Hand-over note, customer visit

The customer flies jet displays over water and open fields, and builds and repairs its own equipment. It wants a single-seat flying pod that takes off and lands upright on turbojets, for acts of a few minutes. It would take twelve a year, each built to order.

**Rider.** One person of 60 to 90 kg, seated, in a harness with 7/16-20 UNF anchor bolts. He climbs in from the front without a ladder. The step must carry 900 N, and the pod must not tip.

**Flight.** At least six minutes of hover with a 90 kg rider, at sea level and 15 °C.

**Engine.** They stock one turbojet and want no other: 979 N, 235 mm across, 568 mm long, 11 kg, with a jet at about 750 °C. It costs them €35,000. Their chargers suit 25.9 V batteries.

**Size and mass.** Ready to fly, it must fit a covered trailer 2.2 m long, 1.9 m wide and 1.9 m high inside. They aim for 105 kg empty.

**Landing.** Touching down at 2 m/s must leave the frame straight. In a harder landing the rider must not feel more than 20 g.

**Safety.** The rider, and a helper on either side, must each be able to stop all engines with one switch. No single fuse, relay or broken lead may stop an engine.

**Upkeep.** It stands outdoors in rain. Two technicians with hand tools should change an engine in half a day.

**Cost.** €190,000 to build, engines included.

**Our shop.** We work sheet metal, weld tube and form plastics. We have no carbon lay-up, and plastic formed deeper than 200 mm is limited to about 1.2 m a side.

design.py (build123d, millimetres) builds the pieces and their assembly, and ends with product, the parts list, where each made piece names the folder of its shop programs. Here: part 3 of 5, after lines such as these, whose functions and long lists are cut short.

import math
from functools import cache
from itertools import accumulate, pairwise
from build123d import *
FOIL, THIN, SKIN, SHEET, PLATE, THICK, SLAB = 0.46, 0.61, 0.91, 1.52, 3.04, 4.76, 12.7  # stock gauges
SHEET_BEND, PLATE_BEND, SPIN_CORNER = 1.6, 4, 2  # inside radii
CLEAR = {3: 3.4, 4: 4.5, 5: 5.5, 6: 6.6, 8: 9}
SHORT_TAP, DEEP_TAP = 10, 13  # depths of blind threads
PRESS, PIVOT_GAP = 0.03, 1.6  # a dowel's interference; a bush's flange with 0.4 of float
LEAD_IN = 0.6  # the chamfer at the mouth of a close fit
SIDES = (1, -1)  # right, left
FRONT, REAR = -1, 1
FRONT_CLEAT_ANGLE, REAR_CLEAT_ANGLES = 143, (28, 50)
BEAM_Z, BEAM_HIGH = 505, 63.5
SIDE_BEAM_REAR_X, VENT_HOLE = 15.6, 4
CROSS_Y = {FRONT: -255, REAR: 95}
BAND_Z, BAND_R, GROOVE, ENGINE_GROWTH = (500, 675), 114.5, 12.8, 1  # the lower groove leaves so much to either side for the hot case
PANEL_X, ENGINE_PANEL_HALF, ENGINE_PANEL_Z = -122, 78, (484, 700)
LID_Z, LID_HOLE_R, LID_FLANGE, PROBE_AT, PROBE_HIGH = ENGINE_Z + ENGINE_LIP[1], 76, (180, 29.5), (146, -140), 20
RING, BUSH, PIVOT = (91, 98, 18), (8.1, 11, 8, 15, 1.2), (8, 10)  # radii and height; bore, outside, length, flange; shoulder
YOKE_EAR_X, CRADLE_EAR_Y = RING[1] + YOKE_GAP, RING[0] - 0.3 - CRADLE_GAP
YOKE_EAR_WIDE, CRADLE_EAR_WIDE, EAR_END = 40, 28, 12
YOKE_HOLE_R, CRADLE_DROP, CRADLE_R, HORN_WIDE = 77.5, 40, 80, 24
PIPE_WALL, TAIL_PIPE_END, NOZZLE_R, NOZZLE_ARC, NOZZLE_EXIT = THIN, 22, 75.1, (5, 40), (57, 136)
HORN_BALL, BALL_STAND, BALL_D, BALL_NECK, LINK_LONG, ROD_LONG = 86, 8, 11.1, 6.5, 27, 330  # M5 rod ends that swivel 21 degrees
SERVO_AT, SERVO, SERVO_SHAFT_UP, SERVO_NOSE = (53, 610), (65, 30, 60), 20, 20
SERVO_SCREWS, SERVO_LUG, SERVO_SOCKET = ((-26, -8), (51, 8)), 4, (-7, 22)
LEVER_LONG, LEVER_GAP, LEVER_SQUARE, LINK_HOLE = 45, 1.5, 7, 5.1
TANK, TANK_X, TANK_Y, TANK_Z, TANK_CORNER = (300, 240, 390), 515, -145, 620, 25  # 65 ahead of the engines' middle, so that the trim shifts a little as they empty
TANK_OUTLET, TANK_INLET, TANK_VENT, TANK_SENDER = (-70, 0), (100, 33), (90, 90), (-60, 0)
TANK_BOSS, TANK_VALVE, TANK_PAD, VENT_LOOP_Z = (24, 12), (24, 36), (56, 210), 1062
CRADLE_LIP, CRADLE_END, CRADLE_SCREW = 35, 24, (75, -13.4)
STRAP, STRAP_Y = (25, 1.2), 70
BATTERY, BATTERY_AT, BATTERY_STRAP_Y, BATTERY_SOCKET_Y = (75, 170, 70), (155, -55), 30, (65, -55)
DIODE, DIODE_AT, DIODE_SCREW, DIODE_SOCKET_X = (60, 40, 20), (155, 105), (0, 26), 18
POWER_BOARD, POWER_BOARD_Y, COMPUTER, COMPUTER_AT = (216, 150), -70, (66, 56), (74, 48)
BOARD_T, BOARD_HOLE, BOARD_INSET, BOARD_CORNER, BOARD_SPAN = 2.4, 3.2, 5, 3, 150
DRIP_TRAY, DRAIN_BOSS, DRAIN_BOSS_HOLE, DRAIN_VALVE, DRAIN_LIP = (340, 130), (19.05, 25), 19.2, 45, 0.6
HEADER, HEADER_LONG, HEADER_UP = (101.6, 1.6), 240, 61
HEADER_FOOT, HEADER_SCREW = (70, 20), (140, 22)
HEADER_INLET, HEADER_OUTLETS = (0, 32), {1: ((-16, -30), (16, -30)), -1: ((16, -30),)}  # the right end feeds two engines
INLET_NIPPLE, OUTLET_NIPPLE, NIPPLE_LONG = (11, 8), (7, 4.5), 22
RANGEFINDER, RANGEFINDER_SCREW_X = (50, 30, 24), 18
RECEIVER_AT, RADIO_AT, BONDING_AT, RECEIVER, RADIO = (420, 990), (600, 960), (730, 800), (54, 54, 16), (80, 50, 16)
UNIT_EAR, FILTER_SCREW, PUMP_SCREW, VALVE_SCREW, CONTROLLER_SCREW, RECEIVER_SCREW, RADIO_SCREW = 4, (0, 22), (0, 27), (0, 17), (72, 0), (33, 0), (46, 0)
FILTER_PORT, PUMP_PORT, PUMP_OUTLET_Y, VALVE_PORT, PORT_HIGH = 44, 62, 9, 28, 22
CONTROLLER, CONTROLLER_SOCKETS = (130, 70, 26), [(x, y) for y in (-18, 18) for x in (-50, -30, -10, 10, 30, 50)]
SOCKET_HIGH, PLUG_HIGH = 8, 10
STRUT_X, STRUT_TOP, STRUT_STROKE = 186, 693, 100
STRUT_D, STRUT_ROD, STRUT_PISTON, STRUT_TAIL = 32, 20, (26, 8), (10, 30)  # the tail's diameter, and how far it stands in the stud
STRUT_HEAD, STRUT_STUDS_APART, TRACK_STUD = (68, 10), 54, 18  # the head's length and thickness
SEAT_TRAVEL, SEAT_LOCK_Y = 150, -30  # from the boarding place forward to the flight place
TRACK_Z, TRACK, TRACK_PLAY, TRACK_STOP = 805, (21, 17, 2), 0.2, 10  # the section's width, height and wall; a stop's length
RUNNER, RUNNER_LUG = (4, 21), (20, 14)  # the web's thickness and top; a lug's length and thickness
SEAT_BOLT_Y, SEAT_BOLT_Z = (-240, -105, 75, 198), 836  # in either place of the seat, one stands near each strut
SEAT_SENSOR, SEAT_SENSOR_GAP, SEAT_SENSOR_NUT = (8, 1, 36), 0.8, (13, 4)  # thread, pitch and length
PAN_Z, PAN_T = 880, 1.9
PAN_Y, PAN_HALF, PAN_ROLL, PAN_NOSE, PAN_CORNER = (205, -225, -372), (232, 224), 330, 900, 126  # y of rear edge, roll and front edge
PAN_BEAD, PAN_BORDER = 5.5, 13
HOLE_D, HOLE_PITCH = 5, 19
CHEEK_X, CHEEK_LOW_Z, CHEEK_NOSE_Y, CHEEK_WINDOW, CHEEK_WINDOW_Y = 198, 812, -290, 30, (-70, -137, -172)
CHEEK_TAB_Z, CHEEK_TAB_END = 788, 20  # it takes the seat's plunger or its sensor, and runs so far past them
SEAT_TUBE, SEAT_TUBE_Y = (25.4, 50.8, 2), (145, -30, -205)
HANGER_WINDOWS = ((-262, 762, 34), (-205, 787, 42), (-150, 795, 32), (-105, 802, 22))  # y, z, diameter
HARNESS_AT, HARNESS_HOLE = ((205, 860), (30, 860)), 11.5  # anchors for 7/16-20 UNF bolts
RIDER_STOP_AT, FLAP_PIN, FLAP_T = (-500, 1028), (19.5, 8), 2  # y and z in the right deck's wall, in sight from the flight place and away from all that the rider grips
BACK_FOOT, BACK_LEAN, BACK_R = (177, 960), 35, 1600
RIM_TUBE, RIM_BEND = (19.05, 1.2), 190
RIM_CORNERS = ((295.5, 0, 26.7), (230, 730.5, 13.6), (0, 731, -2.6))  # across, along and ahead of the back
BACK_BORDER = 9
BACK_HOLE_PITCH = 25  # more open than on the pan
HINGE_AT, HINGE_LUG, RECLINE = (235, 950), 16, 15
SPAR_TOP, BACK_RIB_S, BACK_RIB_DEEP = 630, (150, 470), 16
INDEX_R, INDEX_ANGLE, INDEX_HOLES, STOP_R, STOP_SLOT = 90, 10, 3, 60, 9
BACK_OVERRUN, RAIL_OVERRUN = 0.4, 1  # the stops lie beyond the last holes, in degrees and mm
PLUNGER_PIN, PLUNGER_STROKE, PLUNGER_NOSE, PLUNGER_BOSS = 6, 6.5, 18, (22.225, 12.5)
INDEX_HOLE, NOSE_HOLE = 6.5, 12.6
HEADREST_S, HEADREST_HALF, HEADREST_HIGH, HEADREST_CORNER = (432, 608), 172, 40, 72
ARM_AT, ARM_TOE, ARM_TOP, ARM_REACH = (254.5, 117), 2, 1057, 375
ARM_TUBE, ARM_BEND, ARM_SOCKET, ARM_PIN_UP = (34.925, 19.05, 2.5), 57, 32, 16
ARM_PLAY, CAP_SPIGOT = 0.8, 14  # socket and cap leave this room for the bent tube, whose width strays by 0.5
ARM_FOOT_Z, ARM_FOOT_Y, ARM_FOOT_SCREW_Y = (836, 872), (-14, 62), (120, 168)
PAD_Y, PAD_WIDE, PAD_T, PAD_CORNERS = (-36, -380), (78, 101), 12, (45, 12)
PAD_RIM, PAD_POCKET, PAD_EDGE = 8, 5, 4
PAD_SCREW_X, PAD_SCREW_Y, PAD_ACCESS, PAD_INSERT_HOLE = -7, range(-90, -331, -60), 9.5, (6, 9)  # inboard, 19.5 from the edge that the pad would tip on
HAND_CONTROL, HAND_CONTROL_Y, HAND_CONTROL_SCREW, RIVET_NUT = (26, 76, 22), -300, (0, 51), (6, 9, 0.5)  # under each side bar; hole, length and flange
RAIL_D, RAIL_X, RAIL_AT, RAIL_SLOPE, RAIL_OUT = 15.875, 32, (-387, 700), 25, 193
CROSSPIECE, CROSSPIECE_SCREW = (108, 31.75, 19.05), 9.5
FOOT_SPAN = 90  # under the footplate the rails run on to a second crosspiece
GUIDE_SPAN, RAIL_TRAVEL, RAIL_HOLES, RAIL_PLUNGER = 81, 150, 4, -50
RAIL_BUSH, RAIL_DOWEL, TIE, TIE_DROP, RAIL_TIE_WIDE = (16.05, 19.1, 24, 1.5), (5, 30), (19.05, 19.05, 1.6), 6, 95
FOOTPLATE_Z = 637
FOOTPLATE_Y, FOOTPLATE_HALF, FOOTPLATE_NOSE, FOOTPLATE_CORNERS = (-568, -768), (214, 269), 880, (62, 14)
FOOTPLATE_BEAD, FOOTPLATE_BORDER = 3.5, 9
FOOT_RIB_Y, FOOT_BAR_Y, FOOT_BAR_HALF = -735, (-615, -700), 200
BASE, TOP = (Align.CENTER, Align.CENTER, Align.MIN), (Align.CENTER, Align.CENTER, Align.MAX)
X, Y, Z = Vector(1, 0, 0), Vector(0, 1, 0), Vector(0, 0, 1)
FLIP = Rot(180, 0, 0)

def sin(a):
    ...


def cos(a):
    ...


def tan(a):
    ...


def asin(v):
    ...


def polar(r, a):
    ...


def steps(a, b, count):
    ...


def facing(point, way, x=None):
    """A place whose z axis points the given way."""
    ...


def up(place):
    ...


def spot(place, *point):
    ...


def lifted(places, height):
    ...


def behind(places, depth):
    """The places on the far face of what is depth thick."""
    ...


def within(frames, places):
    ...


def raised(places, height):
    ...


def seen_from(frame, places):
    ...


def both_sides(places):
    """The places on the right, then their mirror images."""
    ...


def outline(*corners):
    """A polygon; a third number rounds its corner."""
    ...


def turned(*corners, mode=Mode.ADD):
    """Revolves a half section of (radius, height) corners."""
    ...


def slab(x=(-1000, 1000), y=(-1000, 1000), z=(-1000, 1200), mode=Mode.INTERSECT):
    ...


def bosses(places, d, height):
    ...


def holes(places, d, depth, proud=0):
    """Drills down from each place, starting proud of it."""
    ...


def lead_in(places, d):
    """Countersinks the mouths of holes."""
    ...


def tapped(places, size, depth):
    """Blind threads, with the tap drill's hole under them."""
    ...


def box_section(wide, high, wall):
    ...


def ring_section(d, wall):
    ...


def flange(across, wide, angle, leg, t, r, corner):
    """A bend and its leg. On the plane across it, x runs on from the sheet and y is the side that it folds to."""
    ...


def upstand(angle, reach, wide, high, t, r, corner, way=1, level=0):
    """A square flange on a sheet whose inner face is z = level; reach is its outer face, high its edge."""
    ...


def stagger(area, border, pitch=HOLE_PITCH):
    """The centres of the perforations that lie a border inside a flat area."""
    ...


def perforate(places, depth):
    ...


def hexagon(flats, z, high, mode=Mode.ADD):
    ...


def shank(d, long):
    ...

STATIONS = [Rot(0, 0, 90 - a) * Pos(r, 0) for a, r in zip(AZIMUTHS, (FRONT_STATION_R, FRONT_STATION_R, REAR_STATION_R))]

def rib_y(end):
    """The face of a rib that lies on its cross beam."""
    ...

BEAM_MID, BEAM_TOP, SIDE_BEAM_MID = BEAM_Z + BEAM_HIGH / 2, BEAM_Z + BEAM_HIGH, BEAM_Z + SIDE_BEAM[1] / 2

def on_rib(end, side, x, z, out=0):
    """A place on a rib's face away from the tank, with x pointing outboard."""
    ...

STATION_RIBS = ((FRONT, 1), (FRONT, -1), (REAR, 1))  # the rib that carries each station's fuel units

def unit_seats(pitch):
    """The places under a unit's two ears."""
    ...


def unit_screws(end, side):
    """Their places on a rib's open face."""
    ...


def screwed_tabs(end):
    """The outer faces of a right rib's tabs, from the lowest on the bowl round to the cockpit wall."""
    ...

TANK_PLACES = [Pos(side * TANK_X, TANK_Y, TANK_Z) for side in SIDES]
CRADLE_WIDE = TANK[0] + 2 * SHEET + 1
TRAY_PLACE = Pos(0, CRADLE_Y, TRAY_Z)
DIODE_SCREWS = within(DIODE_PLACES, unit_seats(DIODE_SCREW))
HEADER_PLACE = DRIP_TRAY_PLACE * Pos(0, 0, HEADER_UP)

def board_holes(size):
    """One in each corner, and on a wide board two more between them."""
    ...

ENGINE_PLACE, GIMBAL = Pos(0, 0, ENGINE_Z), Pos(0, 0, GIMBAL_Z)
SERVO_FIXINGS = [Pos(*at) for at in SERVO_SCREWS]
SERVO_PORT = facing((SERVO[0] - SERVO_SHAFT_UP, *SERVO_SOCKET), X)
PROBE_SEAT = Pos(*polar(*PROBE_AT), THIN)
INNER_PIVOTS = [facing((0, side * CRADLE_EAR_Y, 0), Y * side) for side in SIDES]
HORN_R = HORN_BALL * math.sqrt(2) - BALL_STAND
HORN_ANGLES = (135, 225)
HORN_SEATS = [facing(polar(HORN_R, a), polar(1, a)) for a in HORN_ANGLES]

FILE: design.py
@cache
def make_nozzle_cradle():
    corner = PLATE + PLATE_BEND
    with BuildPart() as part:
        with BuildSketch():
            Circle(CRADLE_R)
            Rectangle(CRADLE_EAR_WIDE, 2 * (CRADLE_EAR_Y - corner))
            with Locations([Rot(0, 0, a) for a in HORN_ANGLES]):
                Rectangle(HORN_R - corner, HORN_WIDE, align=(Align.MIN, Align.CENTER))
            Circle(math.sqrt((NOZZLE_R + PIPE_WALL) ** 2 - CRADLE_DROP ** 2), mode=Mode.SUBTRACT)
        extrude(amount=-PLATE)
        for angle in (90, 270):
            upstand(angle, CRADLE_EAR_Y, CRADLE_EAR_WIDE, CRADLE_DROP + EAR_END, PLATE, PLATE_BEND, EAR_END)
        for angle in HORN_ANGLES:
            upstand(angle, HORN_R, HORN_WIDE, CRADLE_DROP + 8, PLATE, PLATE_BEND, 10)
        holes(raised(INNER_PIVOTS, CRADLE_DROP), 6, PLATE)
        holes(raised(HORN_SEATS, CRADLE_DROP), LINK_HOLE, PLATE)
    return part.part


@cache
def make_servo_case():
    """The origin is on the shaft, in the mounting face; the nose is its pilot."""
    long, wide, deep = SERVO
    with BuildPart() as part:
        for ends, high in ((0, deep), (24, SERVO_LUG)):
            with BuildSketch():
                with Locations((long / 2 - SERVO_SHAFT_UP, 0)):
                    RectangleRounded(long + ends, wide, 4)
            extrude(amount=high)
        Cylinder(SERVO_NOSE / 2, SLAB, align=TOP)
        bosses([SERVO_PORT], 10, SOCKET_HIGH)
        holes(behind([Location()], SLAB), 12.06, 2 * SLAB)
        holes(lifted(SERVO_FIXINGS, SERVO_LUG), CLEAR[5], SERVO_LUG)
    return part.part


@cache
def make_servo_output():
    """The origin is on the shoulder that the lever bears on."""
    with BuildPart() as part:
        turned((0, -2 * SLAB - LEVER_GAP), (6, -2 * SLAB - LEVER_GAP), (6, 0.1 - LEVER_GAP), (8, 0.1 - LEVER_GAP), (8, 0), (0, 0))
        Box(LEVER_SQUARE - 0.04, LEVER_SQUARE - 0.04, THICK - 0.3, align=BASE)
        holes([Pos(0, 0, THICK)], 4, 12)
    return part.part


@cache
def make_servo_lever():
    with BuildPart() as part:
        with BuildSketch():
            with BuildLine():
                CenterArc((0, 0), 11, 85, 190)
                CenterArc((LEVER_LONG, 0), 7.5, -85, 170)
                for side in SIDES:
                    Line(polar(11, side * 85), Vector(LEVER_LONG, 0) + Vector(*polar(7.5, side * 85)))
            make_face()
            Rectangle(LEVER_SQUARE, LEVER_SQUARE, mode=Mode.SUBTRACT)
        extrude(amount=THICK)
        holes([Pos(LEVER_LONG, 0, THICK)], LINK_HOLE, THICK)
    return part.part


@cache
def make_rod_end_ball():
    with BuildPart() as part:
        Sphere(BALL_D / 2)
        Cylinder(BALL_NECK / 2, 2 * BALL_STAND)
        Cylinder(2.52, 2 * BALL_STAND, mode=Mode.SUBTRACT)
    return part.part


@cache
def make_rod_end():
    """The rod leaves along z; the bolt lies along x."""
    with BuildPart() as part:
        Cylinder(9, 6, rotation=(0, 90, 0))
        turned((0, 7), (3, 7), (4.5, 12), (4.5, LINK_LONG), (0, LINK_LONG))
        Sphere(BALL_D / 2 + 0.02, mode=Mode.SUBTRACT)
        holes([Pos(0, 0, LINK_LONG)], 5, 12)
    return part.part


@cache
def make_push_rod():
    with BuildPart() as part:
        Cylinder(2.5, ROD_LONG, align=TOP)
        chamfer(part.edges().filter_by(GeomType.CIRCLE), 0.6)
    return part.part


LEVER_PLACES = [facing((PANEL_X + LEVER_GAP, side * SERVO_AT[0], SERVO_AT[1]), X, Y * side) for side in SIDES]
BALLS = within(LEVER_PLACES, [Pos(LEVER_LONG, 0, THICK + BALL_STAND)]) + lifted(within([GIMBAL], HORN_SEATS), BALL_STAND)
LINK_BOLTS, HORN_BOLTS = behind(BALLS[:2], BALL_STAND + THICK), lifted(BALLS[2:], BALL_STAND)
LINK_NUTS = lifted(BALLS[:2], BALL_STAND) + behind(BALLS[2:], BALL_STAND + PLATE)


def rod_end_place(ball, other):
    way = (other.position - ball.position).normalized()
    return facing(ball.position, way, up(ball) - way * way.dot(up(ball)))


ROD_ENDS = [rod_end_place(ball, BALLS[k - 2]) for k, ball in enumerate(BALLS)]
RODS = [p * Pos(0, 0, ((q.position - p.position).length + ROD_LONG) / 2) for p, q in zip(ROD_ENDS, ROD_ENDS[2:])]


@cache
def make_fire_detector():
    """A heat probe with M12 x 1.5 that reaches through the lid into the bay."""
    with BuildPart() as part:
        turned((0, -36), (3, -36, 2), (3, -12), (6, -12), (6, 0), (7, 0), (7, PROBE_HIGH - SOCKET_HIGH), (4.5, PROBE_HIGH - SOCKET_HIGH), (4.5, PROBE_HIGH), (0, PROBE_HIGH))
        hexagon(17, 0, 5)
    return part.part


# ================================================================ fuel and electrics
TANK_PORTS = {"outlet": facing((*TANK_OUTLET, 0), -Z, -Y), "inlet": facing((TANK[0] / 2, TANK_INLET[1], TANK[2] - TANK_INLET[0]), X),
              "vent": Pos(*TANK_VENT, TANK[2]), "sender": Pos(*TANK_SENDER, TANK[2])}
BARB = 18


def barbs(places, d, bore, long, wall=3):
    bosses(behind(places, -long), d, long + 1)
    holes(lifted(places, long), bore, long + wall)


@cache
def make_tank(side):
    """A foam-filled bladder; the origin is the middle of its base, and the left one is the right one's mirror image."""
    with BuildPart() as part:
        Box(*TANK, align=BASE)
        fillet(part.edges(), TANK_CORNER)
        with BuildPart(mode=Mode.SUBTRACT) as room:
            with Locations((0, 0, TANK[2] / 2)):
                Box(*(size - 4 for size in TANK))
            fillet(room.edges(), TANK_CORNER - 2)
        barbs([TANK_PORTS["outlet"]], TANK_BOSS[0], 16, TANK_BOSS[1])
        barbs([TANK_PORTS["inlet"]], *INLET_NIPPLE, BARB)
        barbs([TANK_PORTS["vent"]], *OUTLET_NIPPLE, BARB)
        bosses([TANK_PORTS["sender"]], 54, 6)
        bosses([TANK_PORTS["sender"]], 10, 6 + SOCKET_HIGH)
        bosses([TANK_PORTS["sender"] * FLIP], 10, TANK[2] - 12)
        if side < 0:
            mirror(about=Plane.YZ, mode=Mode.REPLACE)
    return part.part


VALVE_SOCKET = facing((TANK_VALVE[0] / 2 + 24, 0, TANK_VALVE[1] / 2), X)


@cache
def make_tank_valve():
    """A solenoid cock that screws into the tank's outlet; the origin is the face that it seats on."""
    d, long = TANK_VALVE
    with BuildPart() as part:
        turned(*shank(16, 10), (d / 2, 0), (d / 2, long), (0, long))
        hexagon(d + 1, 0, 6)
        bosses([VALVE_SOCKET * FLIP], d - 2, 30)
        bosses([VALVE_SOCKET], 9, SOCKET_HIGH)
        barbs([Pos(0, 0, long)], *INLET_NIPPLE, BARB, long + 10)
    return part.part


@cache
def make_tank_pad(end):
    """Squeezed between the bladder's end and a rib; the rear one is a chock."""
    with BuildPart() as part:
        Box(*TANK_PAD, abs(rib_y(end) - TANK_Y) - TANK[1] / 2, align=BASE)
    return part.part


@cache
def make_tank_strap():
    wide, t = STRAP
    half = lambda grown: [(CRADLE_WIDE / 2 + grown, -SHEET - grown, SHEET + SHEET_BEND + grown), (CRADLE_WIDE / 2 + grown, CRADLE_LIP, 0),
                          (TANK[0] / 2 + grown, CRADLE_LIP + 30, 0), (TANK[0] / 2 + grown, TANK[2] + grown, TANK_CORNER + grown)]
    loop = lambda grown: outline(*half(grown), *[(-x, z, r) for x, z, r in half(grown)[::-1]])
    with BuildPart() as part:
        extrude(Plane.XZ * loop(t), wide / 2, both=True)
        extrude(Plane.XZ * loop(0), wide / 2, both=True, mode=Mode.SUBTRACT)
        with Locations((0, 0, TANK[2])):
            Box(40, wide + 8, 9, align=BASE)
    return part.part


HEADER_ENDS = [facing((side * HEADER_LONG / 2, 0, 0), X * side, Y * side) for side in SIDES]  # y is up
HEADER_FIXINGS = [facing((side * HEADER_SCREW[1], -HEADER_UP, HEADER_SCREW[0] - HEADER_LONG / 2), -Y) for side in SIDES]
INLET_SEAT, OUTLET_SEATS = Pos(*HEADER_INLET, PLATE), {side: [Pos(*at, PLATE) for at in HEADER_OUTLETS[side]] for side in SIDES}
DRAIN_SEAT = facing((0, 0, -HEADER[0] / 2), -Z)
DRAIN_BOSS_PLACE = DRAIN_SEAT * Pos(0, 0, DRAIN_BOSS[1] - HEADER[1])


@cache
def make_header_shell():
    with BuildPart() as part:
        extrude(Plane.YZ * ring_section(*HEADER), HEADER_LONG / 2, both=True)
        holes([DRAIN_SEAT], DRAIN_BOSS_HOLE, 3 * HEADER[1])
    return part.part


@cache
def make_header_end(side):
    wide, leg = HEADER_FOOT
    knee, r = HEADER_UP - PLATE - PLATE_BEND, HEADER[0] / 2 + 3
    with BuildPart() as part:
        with BuildSketch():
            Circle(r)
            with Locations((0, -knee)):
                Rectangle(wide, knee, align=(Align.CENTER, Align.MIN))
        extrude(amount=PLATE)
        flange(Plane((0, -knee, PLATE), x_dir=-Y, z_dir=-X), wide, 90, leg, PLATE, PLATE_BEND, 6)
        holes([INLET_SEAT], INLET_NIPPLE[0] + 0.2, PLATE)
        holes(OUTLET_SEATS[side], OUTLET_NIPPLE[0] + 0.2, PLATE)
        holes(HEADER_FIXINGS, CLEAR[4], PLATE)
    return part.part


def nipple_corners(d):
    r = d / 2
    return (r, -PLATE), (r, NIPPLE_LONG - 6), (r + 0.6, NIPPLE_LONG - 5.4), (r + 0.6, NIPPLE_LONG - 4), (r - 0.4, NIPPLE_LONG)


@cache
def make_nipple(d, bore):
    with BuildPart() as part:
        turned((bore / 2, -PLATE), *nipple_corners(d), (bore / 2, NIPPLE_LONG))
    return part.part


@cache
def make_drain_boss():
    """Flush with the bottom of the header tank, where water gathers."""
    with BuildPart() as part:
        Cylinder(DRAIN_BOSS[0] / 2, DRAIN_BOSS[1], align=TOP)
        holes([Location()], 12, DRAIN_BOSS[1])
    return part.part


@cache
def make_drain_valve():
    """Its spout reaches out through the belly, and opens it while it is pushed up."""
    with BuildPart() as part:
        turned(*shank(12, 10), (7, 0), (7, 14), (4, 14), (4, DRAIN_VALVE), (0, DRAIN_VALVE))
        hexagon(17, 0, 6)
        holes([Pos(0, 0, DRAIN_VALVE)], 5, DRAIN_VALVE - 6)
    return part.part


def unit_ears(pitch):
    """The ears by which two M4 screws draw a unit onto a sheet."""
    with BuildSketch() as foot:
        RectangleRounded(2 * pitch[0] + 12, 2 * pitch[1] + 12, 3)
    extrude(foot.sketch, UNIT_EAR)
    holes(lifted(unit_seats(pitch), UNIT_EAR), CLEAR[4], UNIT_EAR)


def unit_case(size, corner):
    with BuildSketch() as plan:
        RectangleRounded(*size[:2], corner)
    chamfer(extrude(plan.sketch, size[2]).edges().group_by(Axis.Z)[-1], 2)


def in_line(x, y=0):
    """The place of a hose barb at a unit's end."""
    return facing((x, y, PORT_HIGH), X * x)


@cache
def make_fuel_filter():
    with BuildPart() as part:
        Box(40, 16, 9, align=BASE)
        bosses([in_line(-30) * FLIP], 30, 60)
        fillet(part.edges().filter_by(GeomType.CIRCLE).filter_by(lambda e: e.radius == 15 and abs(e.center().X) > 29), 4)
        barbs([in_line(way * 30) for way in SIDES], *OUTLET_NIPPLE, FILTER_PORT - 30, 30)
        unit_ears(FILTER_SCREW)
    return part.part


@cache
def make_fuel_pump():
    with BuildPart() as part:
        Box(80, 20, 9, align=BASE)
        bosses([in_line(-50) * FLIP], 36, 72)
        with Locations((36, 0, PORT_HIGH)):
            Box(28, 38, 38)
        bosses([Pos(0, 0, 2 * PORT_HIGH - 6)], 9, SOCKET_HIGH + 6)
        barbs([in_line(-50)], *OUTLET_NIPPLE, PUMP_PORT - 50, 90)
        barbs([in_line(50, side * PUMP_OUTLET_Y) for side in SIDES], *OUTLET_NIPPLE, PUMP_PORT - 50, 14)
        holes([facing((38, PUMP_OUTLET_Y, PORT_HIGH), Y)], 8, 2 * PUMP_OUTLET_Y)
        unit_ears(PUMP_SCREW)
    return part.part


@cache
def make_fuel_valve():
    with BuildPart() as part:
        with BuildSketch():
            RectangleRounded(32, 20, 2)
        extrude(amount=PORT_HIGH + 6)
        bosses([Location()], 19, 2 * PORT_HIGH)
        bosses([Location()], 9, 2 * PORT_HIGH + SOCKET_HIGH)
        barbs([in_line(way * 16) for way in SIDES], *OUTLET_NIPPLE, VALVE_PORT - 16, 16)
        unit_ears(VALVE_SCREW)
    return part.part


@cache
def make_engine_controller():
    with BuildPart() as part:
        unit_case(CONTROLLER, 6)
        bosses([Pos(*at, CONTROLLER[2]) for at in CONTROLLER_SOCKETS], 12, SOCKET_HIGH)
        unit_ears(CONTROLLER_SCREW)
    return part.part


def aerial_unit(size, pitch, d, long):
    with BuildPart() as part:
        unit_case(size, 8)
        bosses([Pos(0, 0, size[2])], 9, SOCKET_HIGH)
        bosses([facing((0, size[1] / 2 - 1, 7), Y)], d, long)
        unit_ears(pitch)
    return part.part


@cache
def make_satellite_receiver():
    return aerial_unit(RECEIVER, RECEIVER_SCREW, 11, 40)


@cache
def make_radio():
    return aerial_unit(RADIO, RADIO_SCREW, 8, 80)


@cache
def make_ideal_diode():
    with BuildPart() as part:
        unit_case(DIODE, 4)
        bosses([Pos(side * DIODE_SOCKET_X, 0, DIODE[2]) for side in SIDES], 16, SOCKET_HIGH)
        unit_ears(DIODE_SCREW)
    return part.part


RANGEFINDER_THREADS = behind(unit_seats((RANGEFINDER_SCREW_X, 0)), 0)


@cache
def make_rangefinder():
    with BuildPart() as part:
        with BuildSketch():
            RectangleRounded(*RANGEFINDER[:2], 4)
        extrude(amount=RANGEFINDER[2])
        bosses([Pos(side * 7, 0, RANGEFINDER[2]) for side in SIDES], 13, 14)
        bosses([facing((0, RANGEFINDER[1] / 2, RANGEFINDER[2] - 6), Y)], 8, SOCKET_HIGH)
        holes(RANGEFINDER_THREADS, 4, 8)
    return part.part


@cache
def make_battery():
    with BuildPart() as part:
        Box(*BATTERY, align=BASE)
        fillet(part.edges().filter_by(Axis.Z), 6)
        chamfer(part.edges().group_by(Axis.Z)[-1], 3)
        bosses([Pos(0, y, BATTERY[2]) for y in BATTERY_SOCKET_Y], 16, SOCKET_HIGH)
    return part.part


@cache
def make_battery_strap():
    """Through two slots in the tray; its buckle lies toward x."""
    (wide, t), high = STRAP, BATTERY[2] + SHEET
    with BuildPart() as part:
        with BuildSketch(Plane.XZ):
            with Locations((0, high / 2 - SHEET)):
                RectangleRounded(BATTERY[0] + 2 * t, high + 2 * t, t)
                Rectangle(BATTERY[0], high, mode=Mode.SUBTRACT)
        extrude(amount=wide / 2, both=True)
        with Locations(((BATTERY[0] + 9) / 2, 0, 42)):
            Box(9, wide + 8, 40)
    return part.part


def board(size):
    with BuildPart() as part:
        with BuildSketch():
            RectangleRounded(*size, BOARD_CORNER)
        extrude(amount=BOARD_T)
        holes(lifted(board_holes(size), BOARD_T), BOARD_HOLE, BOARD_T)
    return part.part


def make_power_board():
    return board(POWER_BOARD)


def make_flight_computer():
    return board(COMPUTER)


FITTING_THREAD, FITTING_BACK = 14, 40


@cache
def make_stop_switch():
    """A push button inside its guard, for a 22 mm panel hole."""
    with BuildPart() as part:
        turned((0, -FITTING_BACK), (10, -FITTING_BACK), (10, -FITTING_THREAD), (11, -FITTING_THREAD), (11, 0), (18, 0), (18, 15), (16, 15), (16, 4),
               (14, 4), (14, 13, 4), (0, 13))
    return part.part


FLAP_HINGE = facing((0, *FLAP_PIN), -X)


@cache
def make_rider_stop():
    """A push button sunk under a sprung flap, for a 22 mm panel hole: it takes two movements to stop the engines."""
    (y, z), high = FLAP_PIN, FLAP_PIN[1] - FLAP_T / 2
    with BuildPart() as part:
        turned((0, -FITTING_BACK), (10, -FITTING_BACK), (10, -FITTING_THREAD), (11, -FITTING_THREAD), (11, 0), (17, 0), (17, high), (13, high), (13, 2),
               (11, 2), (11, 4, 1), (0, 4))
        for side in SIDES:
            slab(x=sorted((side * 7, side * 10)), y=(12, y + 2.5), z=(0, high), mode=Mode.ADD)
            slab(x=sorted((side * 7, side * 10)), y=(y - 2.5, y + 2.5), z=(0, z + 2.5), mode=Mode.ADD)
        holes(lifted([FLAP_HINGE], 10), FLAP_T + 0.1, 20)
    return part.part


@cache
def make_stop_flap():
    (y, z), high = FLAP_PIN, FLAP_PIN[1] - FLAP_T / 2
    with BuildPart() as part:
        with BuildSketch(Plane.XY.offset(high)):
            Circle(17)
            with Locations((0, y)):
                Rectangle(13.6, y + 22, align=(Align.CENTER, Align.MAX))
        extrude(amount=FLAP_T)
        bosses(lifted([FLAP_HINGE], -10), FLAP_T - 0.1, 20)
    return part.part


@cache
def make_panel_unit(high, slot):
    """A key switch or a capped socket, for a 22 mm panel hole."""
    with BuildPart() as part:
        turned((0, -FITTING_BACK), (10, -FITTING_BACK), (10, -FITTING_THREAD), (11, -FITTING_THREAD), (11, 0), (14.5, 0), (14.5, high, 2), (0, high))
        if slot:
            with Locations((0, 0, high)):
                Box(2, 9, 12, align=TOP, mode=Mode.SUBTRACT)
    return part.part


@cache
def make_bulkhead_fitting(d, bore):
    """A dry-break fuel coupling or a vent, for a 22 mm panel hole."""
    with BuildPart() as part:
        turned((bore / 2, -FITTING_BACK), (d / 2, -FITTING_BACK), (d / 2, -FITTING_THREAD), (11, -FITTING_THREAD), (11, 0), (16, 0), (16, 2), (10, 4),
               (10, d), (bore / 2, d))
    return part.part


# ================================================================ seat; flat pieces that stand fore and aft are drawn in (y, z)
STRUT_PLACES = [Pos(side * STRUT_X, CROSS_Y[end], BEAM_TOP) for end in (FRONT, REAR) for side in SIDES]
CHEEK_OUT, PAN_UNDER = CHEEK_X + THICK, PAN_Z - PAN_T
SPAR_X = CHEEK_OUT + PIVOT_GAP
BACK = Location((0, *BACK_FOOT), (90 - BACK_LEAN, 0, 0))  # y runs up the back, z toward the rider
RAILS = facing((0, *RAIL_AT), (0, -cos(RAIL_SLOPE), -sin(RAIL_SLOPE)), X)  # z runs down the rails, y is above them


def uprights(x):
    """The places of a pair of flat pieces whose inner faces stand at x."""
    return [Plane.YZ.offset(x).location, Plane.YZ.offset(-x - THICK).location]


def sideways(x, points):
    """Places on the faces at x, right then left, looking outboard."""
    return [facing((side * x, y, z), X * side) for side in SIDES for y, z in points]


def profile_of(place, y, z):
    p = spot(place, 0, y, z)
    return p.Y, p.Z


def round_hinge(r, angle):
    """A point under the hinge, an angle aft of plumb."""
    return HINGE_AT[0] + r * sin(angle), HINGE_AT[1] - r * cos(angle)


def on_flat(points):
    return [Pos(*p, THICK) for p in points]


def drill_flat(points, d):
    holes(on_flat(points), d, THICK)


STRUT_STUDS = [Pos(0, way * STRUT_STUDS_APART / 2, TRACK_Z - BEAM_TOP) for way in SIDES]
PISTON_Z = 3 + STRUT_STROKE


@cache
def make_strut_body():
    """The rod is guided at its top, and by its tail in the stud; the gland stops the piston when the strut is pulled."""
    r, top, gland, guide = STRUT_D / 2, STRUT_TOP - BEAM_TOP, STRUT_ROD / 2 + 0.04, STRUT_TAIL[0] / 2 + 0.04
    stud, bore, rebound = shank(STRUT_ROD, BEAM_HIGH + 13), STRUT_PISTON[0] / 2 + 0.04, PISTON_Z + STRUT_PISTON[1]
    with BuildPart() as part:
        turned((guide, stud[0][1]), *stud[1:], (r, 0), (r, top - 1), (r - 1, top), (gland, top), (gland, rebound), (bore, rebound), (bore, 3), (guide, 3))
    return part.part


@cache
def make_strut_rod():
    """The origin is the body's; round the tail lies the room of its honeycomb cartridge. Two studs hold its head square to the track, so the seat strokes level."""
    head = TRACK_Z - BEAM_TOP
    with BuildPart() as part:
        bosses([Pos(0, 0, -STRUT_TAIL[1])], STRUT_TAIL[0], head)
        bosses([Pos(0, 0, PISTON_Z)], *STRUT_PISTON)
        bosses([Pos(0, 0, PISTON_Z)], STRUT_ROD, head - PISTON_Z)
        with Locations((0, 0, head)):
            Box(TRACK[0], *STRUT_HEAD, align=TOP)
        holes(STRUT_STUDS, CLEAR[6], STRUT_HEAD[1])
    return part.part


SLIDES = [Pos(side * STRUT_X, 0, TRACK_Z) for side in SIDES]
TRACK_Y = (CROSS_Y[FRONT] - STRUT_HEAD[0] / 2, CROSS_Y[REAR] + STRUT_HEAD[0] / 2)
TRACK_STUDS = seen_from(SLIDES[0], within(STRUT_PLACES[::2], STRUT_STUDS))
TRACK_STOP_Y = sum(TRACK_Y) / 2
SEAT_LOCK_POINT = (SEAT_LOCK_Y, TRACK_Z + TRACK[1] / 2)
SEAT_SENSOR_POINT = (CROSS_Y[FRONT] + (STRUT_HEAD[0] - SEAT_SENSOR[0]) / 2 + SEAT_TRAVEL, TRACK_Z - STRUT_HEAD[1] / 2)


@cache
def make_seat_track(side):
    """The fixed half of a seat slide, on the heads of two struts; the right one has a hole for the plunger at each end of the travel."""
    wide, high, wall = TRACK
    slot = RUNNER[0] / 2 + 2 * TRACK_PLAY
    with BuildPart() as part:
        slab(x=(-wide / 2, wide / 2), y=TRACK_Y, z=(0, high), mode=Mode.ADD)
        slab(x=(wall - wide / 2, wide / 2 - wall), z=(wall, high - wall), mode=Mode.SUBTRACT)
        slab(x=(-slot, slot), z=(wall, high), mode=Mode.SUBTRACT)
        slab(x=(-wide / 2, -slot), y=(TRACK_STOP_Y - TRACK_STOP / 2, TRACK_STOP_Y + TRACK_STOP / 2), z=(2 * (wall + TRACK_PLAY), high - 2 * (wall + TRACK_PLAY)), mode=Mode.ADD)
        bosses(lifted(TRACK_STUDS, -TRACK_STUD), 6, TRACK_STUD)
        if side > 0:
            holes([facing((wide / 2, SEAT_LOCK_Y - ahead, high / 2), X) for ahead in (0, SEAT_TRAVEL)], INDEX_HOLE, wall)
        else:
            mirror(about=Plane.YZ, mode=Mode.REPLACE)
    return part.part

def runner_threads(side):
    return [facing((side * (CHEEK_X - STRUT_X), y, SEAT_BOLT_Z - TRACK_Z), X * side) for y in SEAT_BOLT_Y]


@cache
def make_seat_runner(side):
    """The moving half, with four lugs for the seat's cheek and a stop for each end of the travel; its rollers are not drawn"""
    (wide, high, wall), (web, top), (lug, thick) = TRACK, RUNNER, RUNNER_LUG
    half, low, face = wide / 2 - wall - TRACK_PLAY, wall + TRACK_PLAY, CHEEK_X - STRUT_X
    span, free = (SEAT_BOLT_Y[0] - lug / 2, SEAT_BOLT_Y[-1] + lug / 2), TRACK_STOP / 2 + RAIL_OVERRUN
    with BuildPart() as part:
        slab(x=(-web / 2, web / 2), y=span, z=(low, top), mode=Mode.ADD)
        for z in (low, high - low - wall):
            slab(x=(-half, half), y=span, z=(z, z + wall), mode=Mode.ADD)
        for y in (TRACK_STOP_Y - free - TRACK_STOP, TRACK_STOP_Y + free + SEAT_TRAVEL):
            slab(x=(-half, 0), y=(y, y + TRACK_STOP), z=(low, high - low), mode=Mode.ADD)
        for y in SEAT_BOLT_Y:
            slab(x=(face - thick, face), y=(y - lug / 2, y + lug / 2), z=(high + 1, SEAT_BOLT_Z - TRACK_Z + lug / 2), mode=Mode.ADD)
        holes(runner_threads(1), 8, thick)
        if side < 0:
            mirror(about=Plane.YZ, mode=Mode.REPLACE)
    return part.part


@cache
def make_seat_sensor():
    """The origin is in its lead's end. It faces the front strut's head only when the seat stands in its flight place."""
    d, _, long = SEAT_SENSOR
    with BuildPart() as part:
        turned(*shank(d, long), (0, 0))
    return part.part


def nosed(rear_y, front_y, halves, nose, front_r, rear_r):
    """A symmetrical plan with straight sides and an arc in front."""
    sag = nose - math.sqrt(nose ** 2 - halves[1] ** 2)
    with BuildSketch() as sketch:
        with BuildLine():
            front = ThreePointArc((halves[1], front_y + sag), (0, front_y), (-halves[1], front_y + sag))
            Polyline(front @ 1, (-halves[0], rear_y), (halves[0], rear_y), front @ 0)
        make_face()
        fillet(sketch.vertices().group_by(Axis.Y)[0], front_r)
        fillet(sketch.vertices().group_by(Axis.Y)[-1], rear_r)
    return sketch.sketch


def pan_plan():
    return nosed(PAN_Y[0], PAN_Y[2], PAN_HALF, PAN_NOSE, PAN_CORNER, 10)


PAN_AXLE = Vector(0, PAN_Y[1], -PAN_ROLL)


@cache
def pan_faces(depth=0):
    """The pan's flat and its rolled front, depth under the top."""
    with BuildPart() as body:
        with BuildSketch(Plane.YZ):
            with BuildLine():
                roll = CenterArc((PAN_AXLE.Y, PAN_AXLE.Z), PAN_ROLL - depth, 90, 40)
                Polyline(roll @ 1, (300, (roll @ 1).Y), (300, -depth), roll @ 0)
            make_face()
        extrude(amount=300, both=True)
        extrude(pan_plan(), 200, both=True, mode=Mode.INTERSECT)
    return body.faces().filter_by(lambda f: f.normal_at().Z > 0.5)


@cache
def pan_blank():
    with BuildPart() as part:
        for face in pan_faces():
            thicken(face, -PAN_T)
    return part.part


def pan_perforations():
    """Their centres in the flat."""
    run = PAN_ROLL * math.asin((PAN_Y[1] - PAN_Y[2]) / PAN_ROLL)
    return stagger(nosed(PAN_Y[0], PAN_Y[1] - run, PAN_HALF, PAN_NOSE, PAN_CORNER, 10), PAN_BORDER)


@cache
def make_seat_pan():
    """The origin is on its top face."""
    rolled = lambda x, y: Pos(PAN_AXLE) * Rot(math.degrees((PAN_Y[1] - y) / (PAN_ROLL - PAN_T / 2)), 0, 0) * Pos(x, 0, PAN_ROLL)
    with BuildPart() as part:
        add(pan_blank())
        perforate([Pos(x, y) if y > PAN_Y[1] else rolled(x, y) for x, y in pan_perforations()], PAN_T)
    return part.part


def edge_trim(edges, r, blank):
    """A round bead that grips a sheet's edge."""
    path = Wire(edges)
    with BuildPart() as part:
        with BuildSketch(Plane(path @ 0, z_dir=path % 0)):
            Circle(r)
        sweep(path=path)
        add(blank, mode=Mode.SUBTRACT)
    return part.part


@cache
def make_pan_edging():
    rim = Shell(pan_faces(PAN_T / 2)).edges().filter_by(lambda e: e.center().Y < PAN_Y[0] - 20 and not (e.geom_type == GeomType.LINE and abs(e.center().X) < 1))
    return edge_trim(rim, PAN_BEAD, pan_blank())


SEAT_BOLT_POINTS = [(y, SEAT_BOLT_Z) for y in SEAT_BOLT_Y]
ARM_FOOT_POINTS = [(y, sum(ARM_FOOT_Z) / 2) for y in ARM_FOOT_SCREW_Y]
INDEX_POINTS = [round_hinge(INDEX_R, INDEX_ANGLE + a) for a in steps(0, RECLINE, INDEX_HOLES - 1)]
STOP_POINT = round_hinge(STOP_R, INDEX_ANGLE)
SEAT_TUBE_VENT = facing((CHEEK_X / 2, 0, -SEAT_TUBE[1] / 2), -Z)


@cache
def make_seat_cheek():
    y, z = HINGE_AT
    rear = round_hinge(INDEX_R + 22, INDEX_ANGLE + RECLINE + 12)
    ahead, aft = SEAT_SENSOR_POINT[0] - CHEEK_TAB_END, SEAT_LOCK_Y + CHEEK_TAB_END
    tab = outline((ahead - 6, CHEEK_LOW_Z), (ahead + 6, CHEEK_TAB_Z, 10), (aft - 12, CHEEK_TAB_Z, 20), (aft + 6, CHEEK_LOW_Z))
    with BuildPart() as part:
        with BuildSketch():
            with BuildLine():
                roll = CenterArc((PAN_Y[1], PAN_Z - PAN_ROLL), PAN_ROLL - PAN_T, 90, asin((PAN_Y[1] - CHEEK_NOSE_Y) / PAN_ROLL))
                lug = CenterArc(HINGE_AT, HINGE_LUG, 20, 155)
                FilletPolyline(roll @ 1, (CHEEK_NOSE_Y + 12, CHEEK_LOW_Z), (y, CHEEK_LOW_Z), rear, lug @ 0, radius=20)
                FilletPolyline(lug @ 1, (PAN_Y[0] + 7, PAN_UNDER), roll @ 0, radius=5)
            make_face()
            add(tab)
            SlotArc(CenterArc(HINGE_AT, STOP_R, INDEX_ANGLE - 90, RECLINE, mode=Mode.PRIVATE), STOP_SLOT, mode=Mode.SUBTRACT)
        extrude(amount=THICK)
        drill_flat(SEAT_BOLT_POINTS, CLEAR[8])
        drill_flat([SEAT_LOCK_POINT], NOSE_HOLE)
        drill_flat([SEAT_SENSOR_POINT], SEAT_SENSOR[0])
        drill_flat(ARM_FOOT_POINTS, CLEAR[6])
        drill_flat([HINGE_AT], 6)
        drill_flat(INDEX_POINTS, INDEX_HOLE)
        drill_flat(HARNESS_AT, HARNESS_HOLE)
        drill_flat([(y, (CHEEK_LOW_Z + PAN_UNDER) / 2) for y in CHEEK_WINDOW_Y], CHEEK_WINDOW)
    return part.part


@cache
def make_seat_tube():
    with BuildPart() as part:
        extrude(Plane.YZ * box_section(*SEAT_TUBE), CHEEK_X, both=True)
        holes([SEAT_TUBE_VENT], VENT_HOLE, 2 * SEAT_TUBE[2])
    return part.part


def back_sag(x):
    return BACK_R - math.sqrt(BACK_R ** 2 - x ** 2)


def back_roll(grown=0):
    """The cylinder that the back is rolled to, as a solid on the rider's side."""
    return Solid.make_cylinder(BACK_R + grown, 1000, Plane((0, -100, BACK_R), x_dir=Z, z_dir=Y))


RIM_POINTS = [*RIM_CORNERS, *[(-x, s, n) for x, s, n in RIM_CORNERS[1::-1]]]


def rim_path():
    return FilletPolyline(*RIM_POINTS, radius=RIM_BEND, mode=Mode.PRIVATE)


@cache
def make_back_rim():
    path = Wire(rim_path().edges())
    with BuildPart() as part:
        sweep(Plane(path @ 0, z_dir=path % 0) * ring_section(*RIM_TUBE), path)
    return part.part


@cache
def make_rim_plug():
    r, grip = RIM_TUBE[0] / 2, RIM_TUBE[0] / 2 - RIM_TUBE[1] + 0.25
    with BuildPart() as part:
        turned((0, -12), (grip - 0.6, -12), (grip, -10), (grip, 0), (r, 0), (r, 5, 4), (0, 5))
    return part.part


RIM_ENDS = both_sides([facing(RIM_CORNERS[0], Vector(RIM_CORNERS[0]) - Vector(RIM_CORNERS[1]))])


@cache
def back_plan():
    """The back's sheet from ahead; it lies inside the rim tube."""
    gap = RIM_TUBE[0] / 2 + 0.02
    right, left = (spot(end, 0, 0, gap) for end in RIM_ENDS)
    with BuildSketch() as sketch:
        with BuildLine():
            centre = FilletPolyline((right.X, right.Y), *[p[:2] for p in RIM_POINTS[1:-1]], (left.X, left.Y), radius=RIM_BEND)
            Line(centre @ 1, centre @ 0)
        make_face()
        offset(amount=-gap, kind=Kind.INTERSECTION)
    return sketch.sketch


def headrest_plan(shrunk=0):
    low, high = HEADREST_S
    with BuildSketch() as sketch:
        with Locations((0, (low + high) / 2)):
            RectangleRounded(2 * (HEADREST_HALF - shrunk), high - low - 2 * shrunk, HEADREST_CORNER - shrunk)
    return sketch.sketch


def back_blank():
    with BuildPart() as part:
        extrude(back_plan(), 100, both=True)
        add(back_roll(SHEET), mode=Mode.INTERSECT)
        add(back_roll(), mode=Mode.SUBTRACT)
    return part.part


def back_perforations():
    """Their centres in the flat; there are none under the headrest."""
    covered = headrest_plan(HOLE_D).face()
    return [c for c in stagger(back_plan(), BACK_BORDER, BACK_HOLE_PITCH) if not covered.is_inside(c)]


def on_roll(x, s):
    """The place on the back's face that a point of its flat comes to."""
    return Pos(0, s, BACK_R) * Rot(0, -math.degrees(x / (BACK_R + SHEET / 2)), 0) * Pos(0, 0, -BACK_R)


@cache
def make_backrest():
    with BuildPart() as part:
        add(back_blank())
        perforate([on_roll(*c) for c in back_perforations()], SHEET)
    return part.part


@cache
def make_headrest():
    with BuildPart() as part:
        loft([headrest_plan(), Pos(0, 0, HEADREST_HIGH) * headrest_plan(14)], ruled=True)
        fillet(part.edges().group_by(Axis.Z)[-1], 18)
        add(back_roll(), mode=Mode.INTERSECT)
    return part.part


@cache
def make_back_spar():
    front = back_sag(SPAR_X) - SHEET - 0.02
    on_back = lambda s, deep: profile_of(BACK, s, front - deep)
    with BuildPart() as part:
        extrude(outline(on_back(20, 0), on_back(SPAR_TOP, 0), (*on_back(SPAR_TOP, BACK_RIB_DEEP), 8), (*on_back(BACK_RIB_S[0], 58), 100),
                        (*round_hinge(INDEX_R + 20, INDEX_ANGLE + 11), 12), (*round_hinge(INDEX_R + 20, INDEX_ANGLE - 11), 12),
                        (*round_hinge(HINGE_LUG + 8, -70), 20)), THICK)
        drill_flat([HINGE_AT], BUSH[1])
        drill_flat([INDEX_POINTS[0]], NOSE_HOLE)
        drill_flat([STOP_POINT], 6)
    return part.part


@cache
def make_back_rib():
    """Between the spars, drawn across and ahead of the back."""
    with BuildPart() as part:
        with BuildSketch():
            with Locations((0, BACK_R)):
                Circle(BACK_R + SHEET + BACK_RIB_DEEP)
                Circle(BACK_R + SHEET, mode=Mode.SUBTRACT)
            Rectangle(2 * SPAR_X, 100, mode=Mode.INTERSECT)
        extrude(amount=PLATE)
    return part.part


@cache
def make_plunger_boss():
    with BuildPart() as part:
        bosses([Location()], *PLUNGER_BOSS)
        holes([FLIP], 12, PLUNGER_BOSS[1])
    return part.part


@cache
def make_plunger_body():
    """An indexing plunger with M12 x 1.5; the origin is the face that it seats on."""
    with BuildPart() as part:
        turned(*shank(12, PLUNGER_NOSE), (7, 0), (7, 14), (0, 14))
        hexagon(15, 0, 5)
        holes([Pos(0, 0, 14)], PLUNGER_PIN + 0.05, 14 + PLUNGER_NOSE)
        holes([Pos(0, 0, 3.5 + PLUNGER_STROKE)], 9.2, PLUNGER_STROKE + 2.1)
    return part.part


@cache
def make_plunger_pin():
    r = PLUNGER_PIN / 2
    with BuildPart() as part:
        turned(*shank(PLUNGER_PIN, PLUNGER_NOSE + PLUNGER_STROKE - 0.7), (r, 1.45), (4.5, 1.45), (4.5, 3.45), (r, 3.45), (r, 14.1), (7, 14.1), (7, 18),
               (10.5, 21), (10.5, 28, 3), (0, 28))
    return part.part


ARMS = [Location((side * ARM_AT[0], ARM_AT[1], ARM_FOOT_Z[1] - ARM_SOCKET), (0, 0, -side * ARM_TOE)) for side in SIDES]
ARM_HIGH = ARM_TOP - (ARM_FOOT_Z[1] - ARM_SOCKET)
ARM_PIN = facing((0, ARM_FOOT_Y[0], ARM_PIN_UP), -Y)
ARM_POINTS = [(0, 0, 0), *[(0, y, ARM_HIGH - ARM_TUBE[1] / 2) for y in (0, -ARM_REACH)]]
ARM_END = facing(ARM_POINTS[-1], -Y, X)
PAD_SCREWS = {side: [facing((side * PAD_SCREW_X, y, ARM_HIGH - ARM_TUBE[2]), -Z) for y in PAD_SCREW_Y] for side in SIDES}
PAD_INSERTS = {side: [facing((side * PAD_SCREW_X, y, 0), -Z) for y in PAD_SCREW_Y] for side in SIDES}
HAND_CONTROL_SEAT = facing((0, HAND_CONTROL_Y, ARM_HIGH - ARM_TUBE[1]), -Z, -X)
HAND_CONTROL_NUTS = within([HAND_CONTROL_SEAT], unit_seats(HAND_CONTROL_SCREW))
HAND_CONTROL_SOCKETS = [facing((way * 5, HAND_CONTROL[1] / 2, HAND_CONTROL[2] - 7), Y) for way in SIDES]  # bus, switch input
ARM_FOOT_SCREWS = behind(sideways(CHEEK_OUT, ARM_FOOT_POINTS), THICK)
ARM_FOOT_THREADS = seen_from(ARMS[0], lifted(ARM_FOOT_SCREWS[:2], -THICK))
ARM_FOOT_LOW = ARM_FOOT_Z[0] - ARM_FOOT_Z[1] + ARM_SOCKET
ARM_PIN_THREAD = ARM_PIN * Pos(0, 0, ARM_FOOT_Y[0] - ARM_TUBE[1] / 2)
ARM_PIN_SEAT = ARM_PIN_THREAD * Pos(0, 0, ARM_TUBE[2])  # inside the tube, on its rear wall


@cache
def make_side_bar(side):
    path = FilletPolyline(*ARM_POINTS, radius=ARM_BEND)
    with BuildPart() as part:
        sweep(box_section(*ARM_TUBE), Wire(path.edges()))
        holes([ARM_PIN], PAD_ACCESS, -ARM_FOOT_Y[0])
        holes([ARM_PIN_SEAT], CLEAR[5], ARM_TUBE[2])
        holes(PAD_SCREWS[side], CLEAR[5], ARM_TUBE[2])
        holes(lifted(PAD_SCREWS[side], ARM_TUBE[1] - ARM_TUBE[2]), PAD_ACCESS, ARM_TUBE[2])
        holes(HAND_CONTROL_NUTS, RIVET_NUT[0], ARM_TUBE[2])
    return part.part


@cache
def make_hand_control():
    """It hangs under a side bar, where the fingers curl: a stick, two sunken buttons to start and to land, and a lamp in each flank."""
    wide, _, high = HAND_CONTROL
    buttons, stick = [Pos(0, y, high) for y in (4, 23)], Pos(0, -20, high)
    with BuildPart() as part:
        unit_case(HAND_CONTROL, 6)
        holes(buttons, 15, 4)
        bosses(lifted(buttons, -4), 12, 3)
        bosses([stick], 6, 8)
        bosses(lifted([stick], 8), 16, 5)
        bosses([facing((side * wide / 2, -20, high / 2), X * side) for side in SIDES], 8, 1)
        bosses(HAND_CONTROL_SOCKETS, 8, SOCKET_HIGH)
        unit_ears(HAND_CONTROL_SCREW)
    return part.part


@cache
def make_bar_cap():
    """Its spigot is bedded in gap-filling epoxy."""
    wide, high, wall = ARM_TUBE
    with BuildPart() as part:
        with Locations(Rot(90, 0, 0)):
            Cylinder(wide / 2, high)
        fillet(part.edges().filter_by(GeomType.CIRCLE), 2 * wall)
        slab(z=(0, wide))
        with BuildSketch():
            RectangleRounded(wide - 2 * wall - ARM_PLAY, high - 2 * wall - ARM_PLAY, wall)
        extrude(amount=-CAP_SPIGOT)
        chamfer(part.edges().group_by(Axis.Z)[0], LEAD_IN)
    return part.part


def arm_foot_plan():
    (front, rear), half = ARM_FOOT_Y, ARM_TUBE[0] / 2
    cheek = lambda y: (CHEEK_OUT - ARM_AT[0]) / cos(ARM_TOE) - y * tan(ARM_TOE)
    return outline((cheek(front), front), (half + 4, front, 6), (half + 4, rear - 20, 15), (-half, rear, 15), (cheek(rear), rear))


def arm_foot_pockets():
    wide, deep, wall = ARM_TUBE
    with BuildSketch() as sketch:
        with Locations((0, -ARM_PLAY / 2)):
            RectangleRounded(wide + ARM_PLAY, deep + ARM_PLAY, 2 * wall)
        with Locations((-8, 38)):
            RectangleRounded(36, 22, 7)
    return sketch.sketch


@cache
def make_arm_foot(side):
    """The origin is in the floor of the side bar's socket. A screw inside the tube draws it against the socket's rear wall, so the play does not rattle."""
    with BuildPart() as part:
        extrude(Pos(0, 0, ARM_FOOT_LOW) * arm_foot_plan(), ARM_SOCKET - ARM_FOOT_LOW)
        extrude(arm_foot_pockets(), ARM_SOCKET, mode=Mode.SUBTRACT)
        chamfer(part.faces().sort_by(Axis.Z)[-1].inner_wires().sort_by(Axis.Y)[0].edges(), LEAD_IN)
        holes([ARM_PIN], PAD_ACCESS, -ARM_FOOT_Y[0])
        tapped([ARM_PIN_THREAD], 5, SHORT_TAP)
        tapped(ARM_FOOT_THREADS, 6, DEEP_TAP)
        if side < 0:
            mirror(about=Plane.YZ, mode=Mode.REPLACE)
    return part.part


def pad_plan():
    (rear, front), (outer_r, inner_r), inner = PAD_Y, PAD_CORNERS, -ARM_TUBE[0] / 2
    return outline((inner, rear, inner_r), (inner, front, inner_r), (inner + PAD_WIDE[1], front, outer_r), (inner + PAD_WIDE[0], rear, outer_r))


def pad_hollow():
    rear, front, inner = PAD_Y[0] - PAD_RIM, PAD_Y[1] + PAD_RIM, ARM_TUBE[0] / 2
    outer = [wide - inner - PAD_RIM for wide in PAD_WIDE]
    return outline((inner, rear, 4), (inner, front, 4), (outer[1], front, PAD_CORNERS[0] - PAD_RIM), (outer[0], rear, 32))


@cache
def make_armrest(side):
    """Clear, and hollowed from below where it overhangs the bar."""
    with BuildPart() as part:
        extrude(pad_plan(), PAD_T, dir=Z)
        fillet(part.edges().group_by(Axis.Z)[-1], PAD_EDGE)
        extrude(pad_hollow(), PAD_POCKET, dir=Z, mode=Mode.SUBTRACT)
        holes(PAD_INSERTS[1], *PAD_INSERT_HOLE)
        if side < 0:
            mirror(about=Plane.YZ, mode=Mode.REPLACE)
    return part.part


HANGER_X, GUIDE_DEEP = CROSSPIECE[0] / 2, CROSSPIECE[2]
GUIDE_ALONG = (-GUIDE_DEEP, -GUIDE_DEEP - GUIDE_SPAN)  # their rear faces
RAIL_REAR = GUIDE_ALONG[1] - RAIL_BUSH[3] - RAIL_OVERRUN - GUIDE_DEEP
TIE_ALONG = RAIL_REAR - RAIL_TRAVEL - RAIL_OVERRUN - TIE[1] / 2
RAIL_PAIR = [Pos(side * RAIL_X, 0) for side in SIDES]
FOOT_ALONG = (RAIL_OUT, RAIL_OUT + FOOT_SPAN)
RAIL_PINS = [facing((0, CROSSPIECE[1] / 2, along + GUIDE_DEEP / 2), Y) for along in (*FOOT_ALONG, RAIL_REAR)]
RAIL_INDEX = [facing((RAIL_D / 2, 0, RAIL_PLUNGER + a), X) for a in steps(0, RAIL_TRAVEL, RAIL_HOLES - 1)]
CROSSPIECE_THREADS = [facing((side * HANGER_X, way * CROSSPIECE_SCREW, GUIDE_DEEP / 2), X * side) for side in SIDES for way in SIDES]
CROSSPIECE_PINS = within(RAIL_PAIR, [Pos(0, 0, -RAIL_OUT) * RAIL_PINS[0]])
GUIDE_BORE, FOOT_BORE = RAIL_BUSH[1] - 0.05, RAIL_D + 0.025


def crosspiece_screws(along):
    return [profile_of(RAILS, way * CROSSPIECE_SCREW, a + GUIDE_DEEP / 2) for a in along for way in SIDES]


@cache
def make_hanger():
    under, half = PAN_UNDER - SEAT_TUBE[1], CROSSPIECE[1] / 2
    rear, front = SEAT_TUBE_Y[1] + SEAT_TUBE[0] / 2, SEAT_TUBE_Y[2] - SEAT_TUBE[0] / 2
    with BuildPart() as part:
        extrude(outline((*profile_of(RAILS, -half, -2), 2), (*profile_of(RAILS, half, -2), 2), (front, under), (rear, under), (rear, under - 22, 10)), THICK, dir=Z)
        drill_flat(crosspiece_screws(GUIDE_ALONG), CLEAR[5])
        drill_flat([profile_of(RAILS, 0, RAIL_PLUNGER)], NOSE_HOLE)
        for *at, d in HANGER_WINDOWS:
            drill_flat([at], d)
    return part.part


@cache
def make_hanger_tie():
    with BuildPart() as part:
        extrude(Plane.YZ * box_section(*TIE), HANGER_X, both=True)
        holes([Pos(0, 0, TIE[1] / 2)], VENT_HOLE, 2 * TIE[2])
    return part.part


def crosspiece(bore, wide=CROSSPIECE[0], threads=(), pins=()):
    """Rails and bushes enter it at z = 0."""
    with BuildPart() as part:
        Box(wide, *CROSSPIECE[1:], align=BASE)
        holes(behind(RAIL_PAIR, 0), bore, GUIDE_DEEP)
        lead_in(behind(RAIL_PAIR, 0), bore)
        if threads:
            tapped(threads, 5, SHORT_TAP)
        if pins:
            holes(pins, RAIL_DOWEL[0] - PRESS, CROSSPIECE[1])
    return part.part


@cache
def make_rail_guide():
    return crosspiece(GUIDE_BORE, threads=CROSSPIECE_THREADS)


@cache
def make_foot_crosspiece():
    return crosspiece(FOOT_BORE, threads=CROSSPIECE_THREADS, pins=CROSSPIECE_PINS)


@cache
def make_rail_tie():
    """It pins the rails' rear ends, so that they bear a foot beside the middle in torsion; it is also the slide's stop."""
    return crosspiece(FOOT_BORE, RAIL_TIE_WIDE, pins=CROSSPIECE_PINS)


def rail_bush_corners():
    bore, outside, flange_d, flange_t = RAIL_BUSH
    long, lead = GUIDE_DEEP, 0.5
    return ((bore / 2, -flange_t), (flange_d / 2, -flange_t), (flange_d / 2, 0), (outside / 2, 0), (outside / 2, long - lead), (outside / 2 - lead, long),
            (bore / 2 + lead, long), (bore / 2, long - lead))


@cache
def make_rail_bush():
    with BuildPart() as part:
        turned(*rail_bush_corners())
    return part.part


@cache
def make_rail():
    with BuildPart() as part:
        bosses([Pos(0, 0, RAIL_REAR)], RAIL_D, FOOT_ALONG[1] + GUIDE_DEEP - RAIL_REAR)
        holes(RAIL_INDEX, INDEX_HOLE, RAIL_D)
        holes(RAIL_PINS, RAIL_DOWEL[0], CROSSPIECE[1])
    return part.part


@cache
def make_foot_rib():
    """Screwed to both crosspieces, so that a step on the toe puts 500 N on each screw."""
    under, (rear, _) = FOOTPLATE_Z - PLATE, FOOTPLATE_Y
    half = CROSSPIECE[1] / 2
    with BuildPart() as part:
        extrude(outline((FOOT_RIB_Y, under), (FOOT_RIB_Y, under - 28, 10), (*profile_of(RAILS, -half, FOOT_ALONG[1] + GUIDE_DEEP + 2), 6),
                        (*profile_of(RAILS, -half, RAIL_OUT + 1), 3), (rear, under)), THICK, dir=Z)
        with Locations([(y, under) for y in FOOT_BAR_Y]):
            Box(TIE[0] + 0.4, 2 * TIE[1] + 0.4, 2 * THICK, mode=Mode.SUBTRACT)
        drill_flat(crosspiece_screws(FOOT_ALONG), CLEAR[5])
    return part.part


@cache
def make_foot_bar():
    """Under the footplate, which the rider steps on to get in."""
    with BuildPart() as part:
        extrude(Plane.YZ * box_section(*TIE), FOOT_BAR_HALF, both=True)
    return part.part


def footplate_plan():
    return nosed(*FOOTPLATE_Y, FOOTPLATE_HALF, FOOTPLATE_NOSE, *FOOTPLATE_CORNERS)


def footplate_blank():
    return Solid.extrude(footplate_plan().face(), -Z * PLATE)


def footplate_perforations():
    return stagger(footplate_plan(), FOOTPLATE_BORDER)


@cache
def make_footplate():
    with BuildPart() as part:
        with BuildSketch():
            add(Face(footplate_plan().face().outer_wire(), [Wire.make_circle(HOLE_D / 2, Plane(c)) for c in footplate_perforations()]))
        extrude(amount=-PLATE)
    return part.part


@cache
def make_footplate_edging():
    rim = [Pos(0, 0, -PLATE / 2) * e for e in footplate_plan().edges().sort_by(Axis.Y)[:-1]]
    return edge_trim(rim, FOOTPLATE_BEAD, footplate_blank())


# ================================================================ where each copy stands
def on_stations(*places):
    return within(STATIONS, places)


def on_tray(*places):
    return within([TRAY_PLACE], places)


def on_ribs(*points):
    return [on_rib(end, side, *at) for end, side in STATION_RIBS for at in points]


HERE = [Location()]
RIBS = [(end, side) for end in (FRONT, REAR) for side in SIDES]
RIB_TABS = both_sides(screwed_tabs(FRONT)) + both_sides(screwed_tabs(REAR))
CLEATS = {end: [Rot(0, 0, -side * a) for side in SIDES for a in angles] for end, angles in ((FRONT, [FRONT_CLEAT_ANGLE]), (REAR, REAR_CLEAT_ANGLES))}
SADDLES = on_stations(*[Pos(0, 0, z) for z in BAND_Z])
HEADER_PLACES = within([HEADER_PLACE], HEADER_ENDS)
LIDS = on_stations(Pos(0, 0, LID_Z))
PROBES = within(LIDS, [PROBE_SEAT])
UNIT_SEATS = [p for rib in RIBS for p in unit_screws(*rib)] + on_tray(*DIODE_SCREWS)
BONDING_SEATS = [on_rib(FRONT, side, *BONDING_AT) for side in SIDES]
TANK_OUTLETS = [place * port for place, port in zip(TANK_PLACES, both_sides([TANK_PORTS["outlet"]]))]
TANK_PADS = [on_rib(end, side, TANK_X, TANK_Z + TANK[2] / 2, -SHEET) * FLIP for end, side in RIBS]
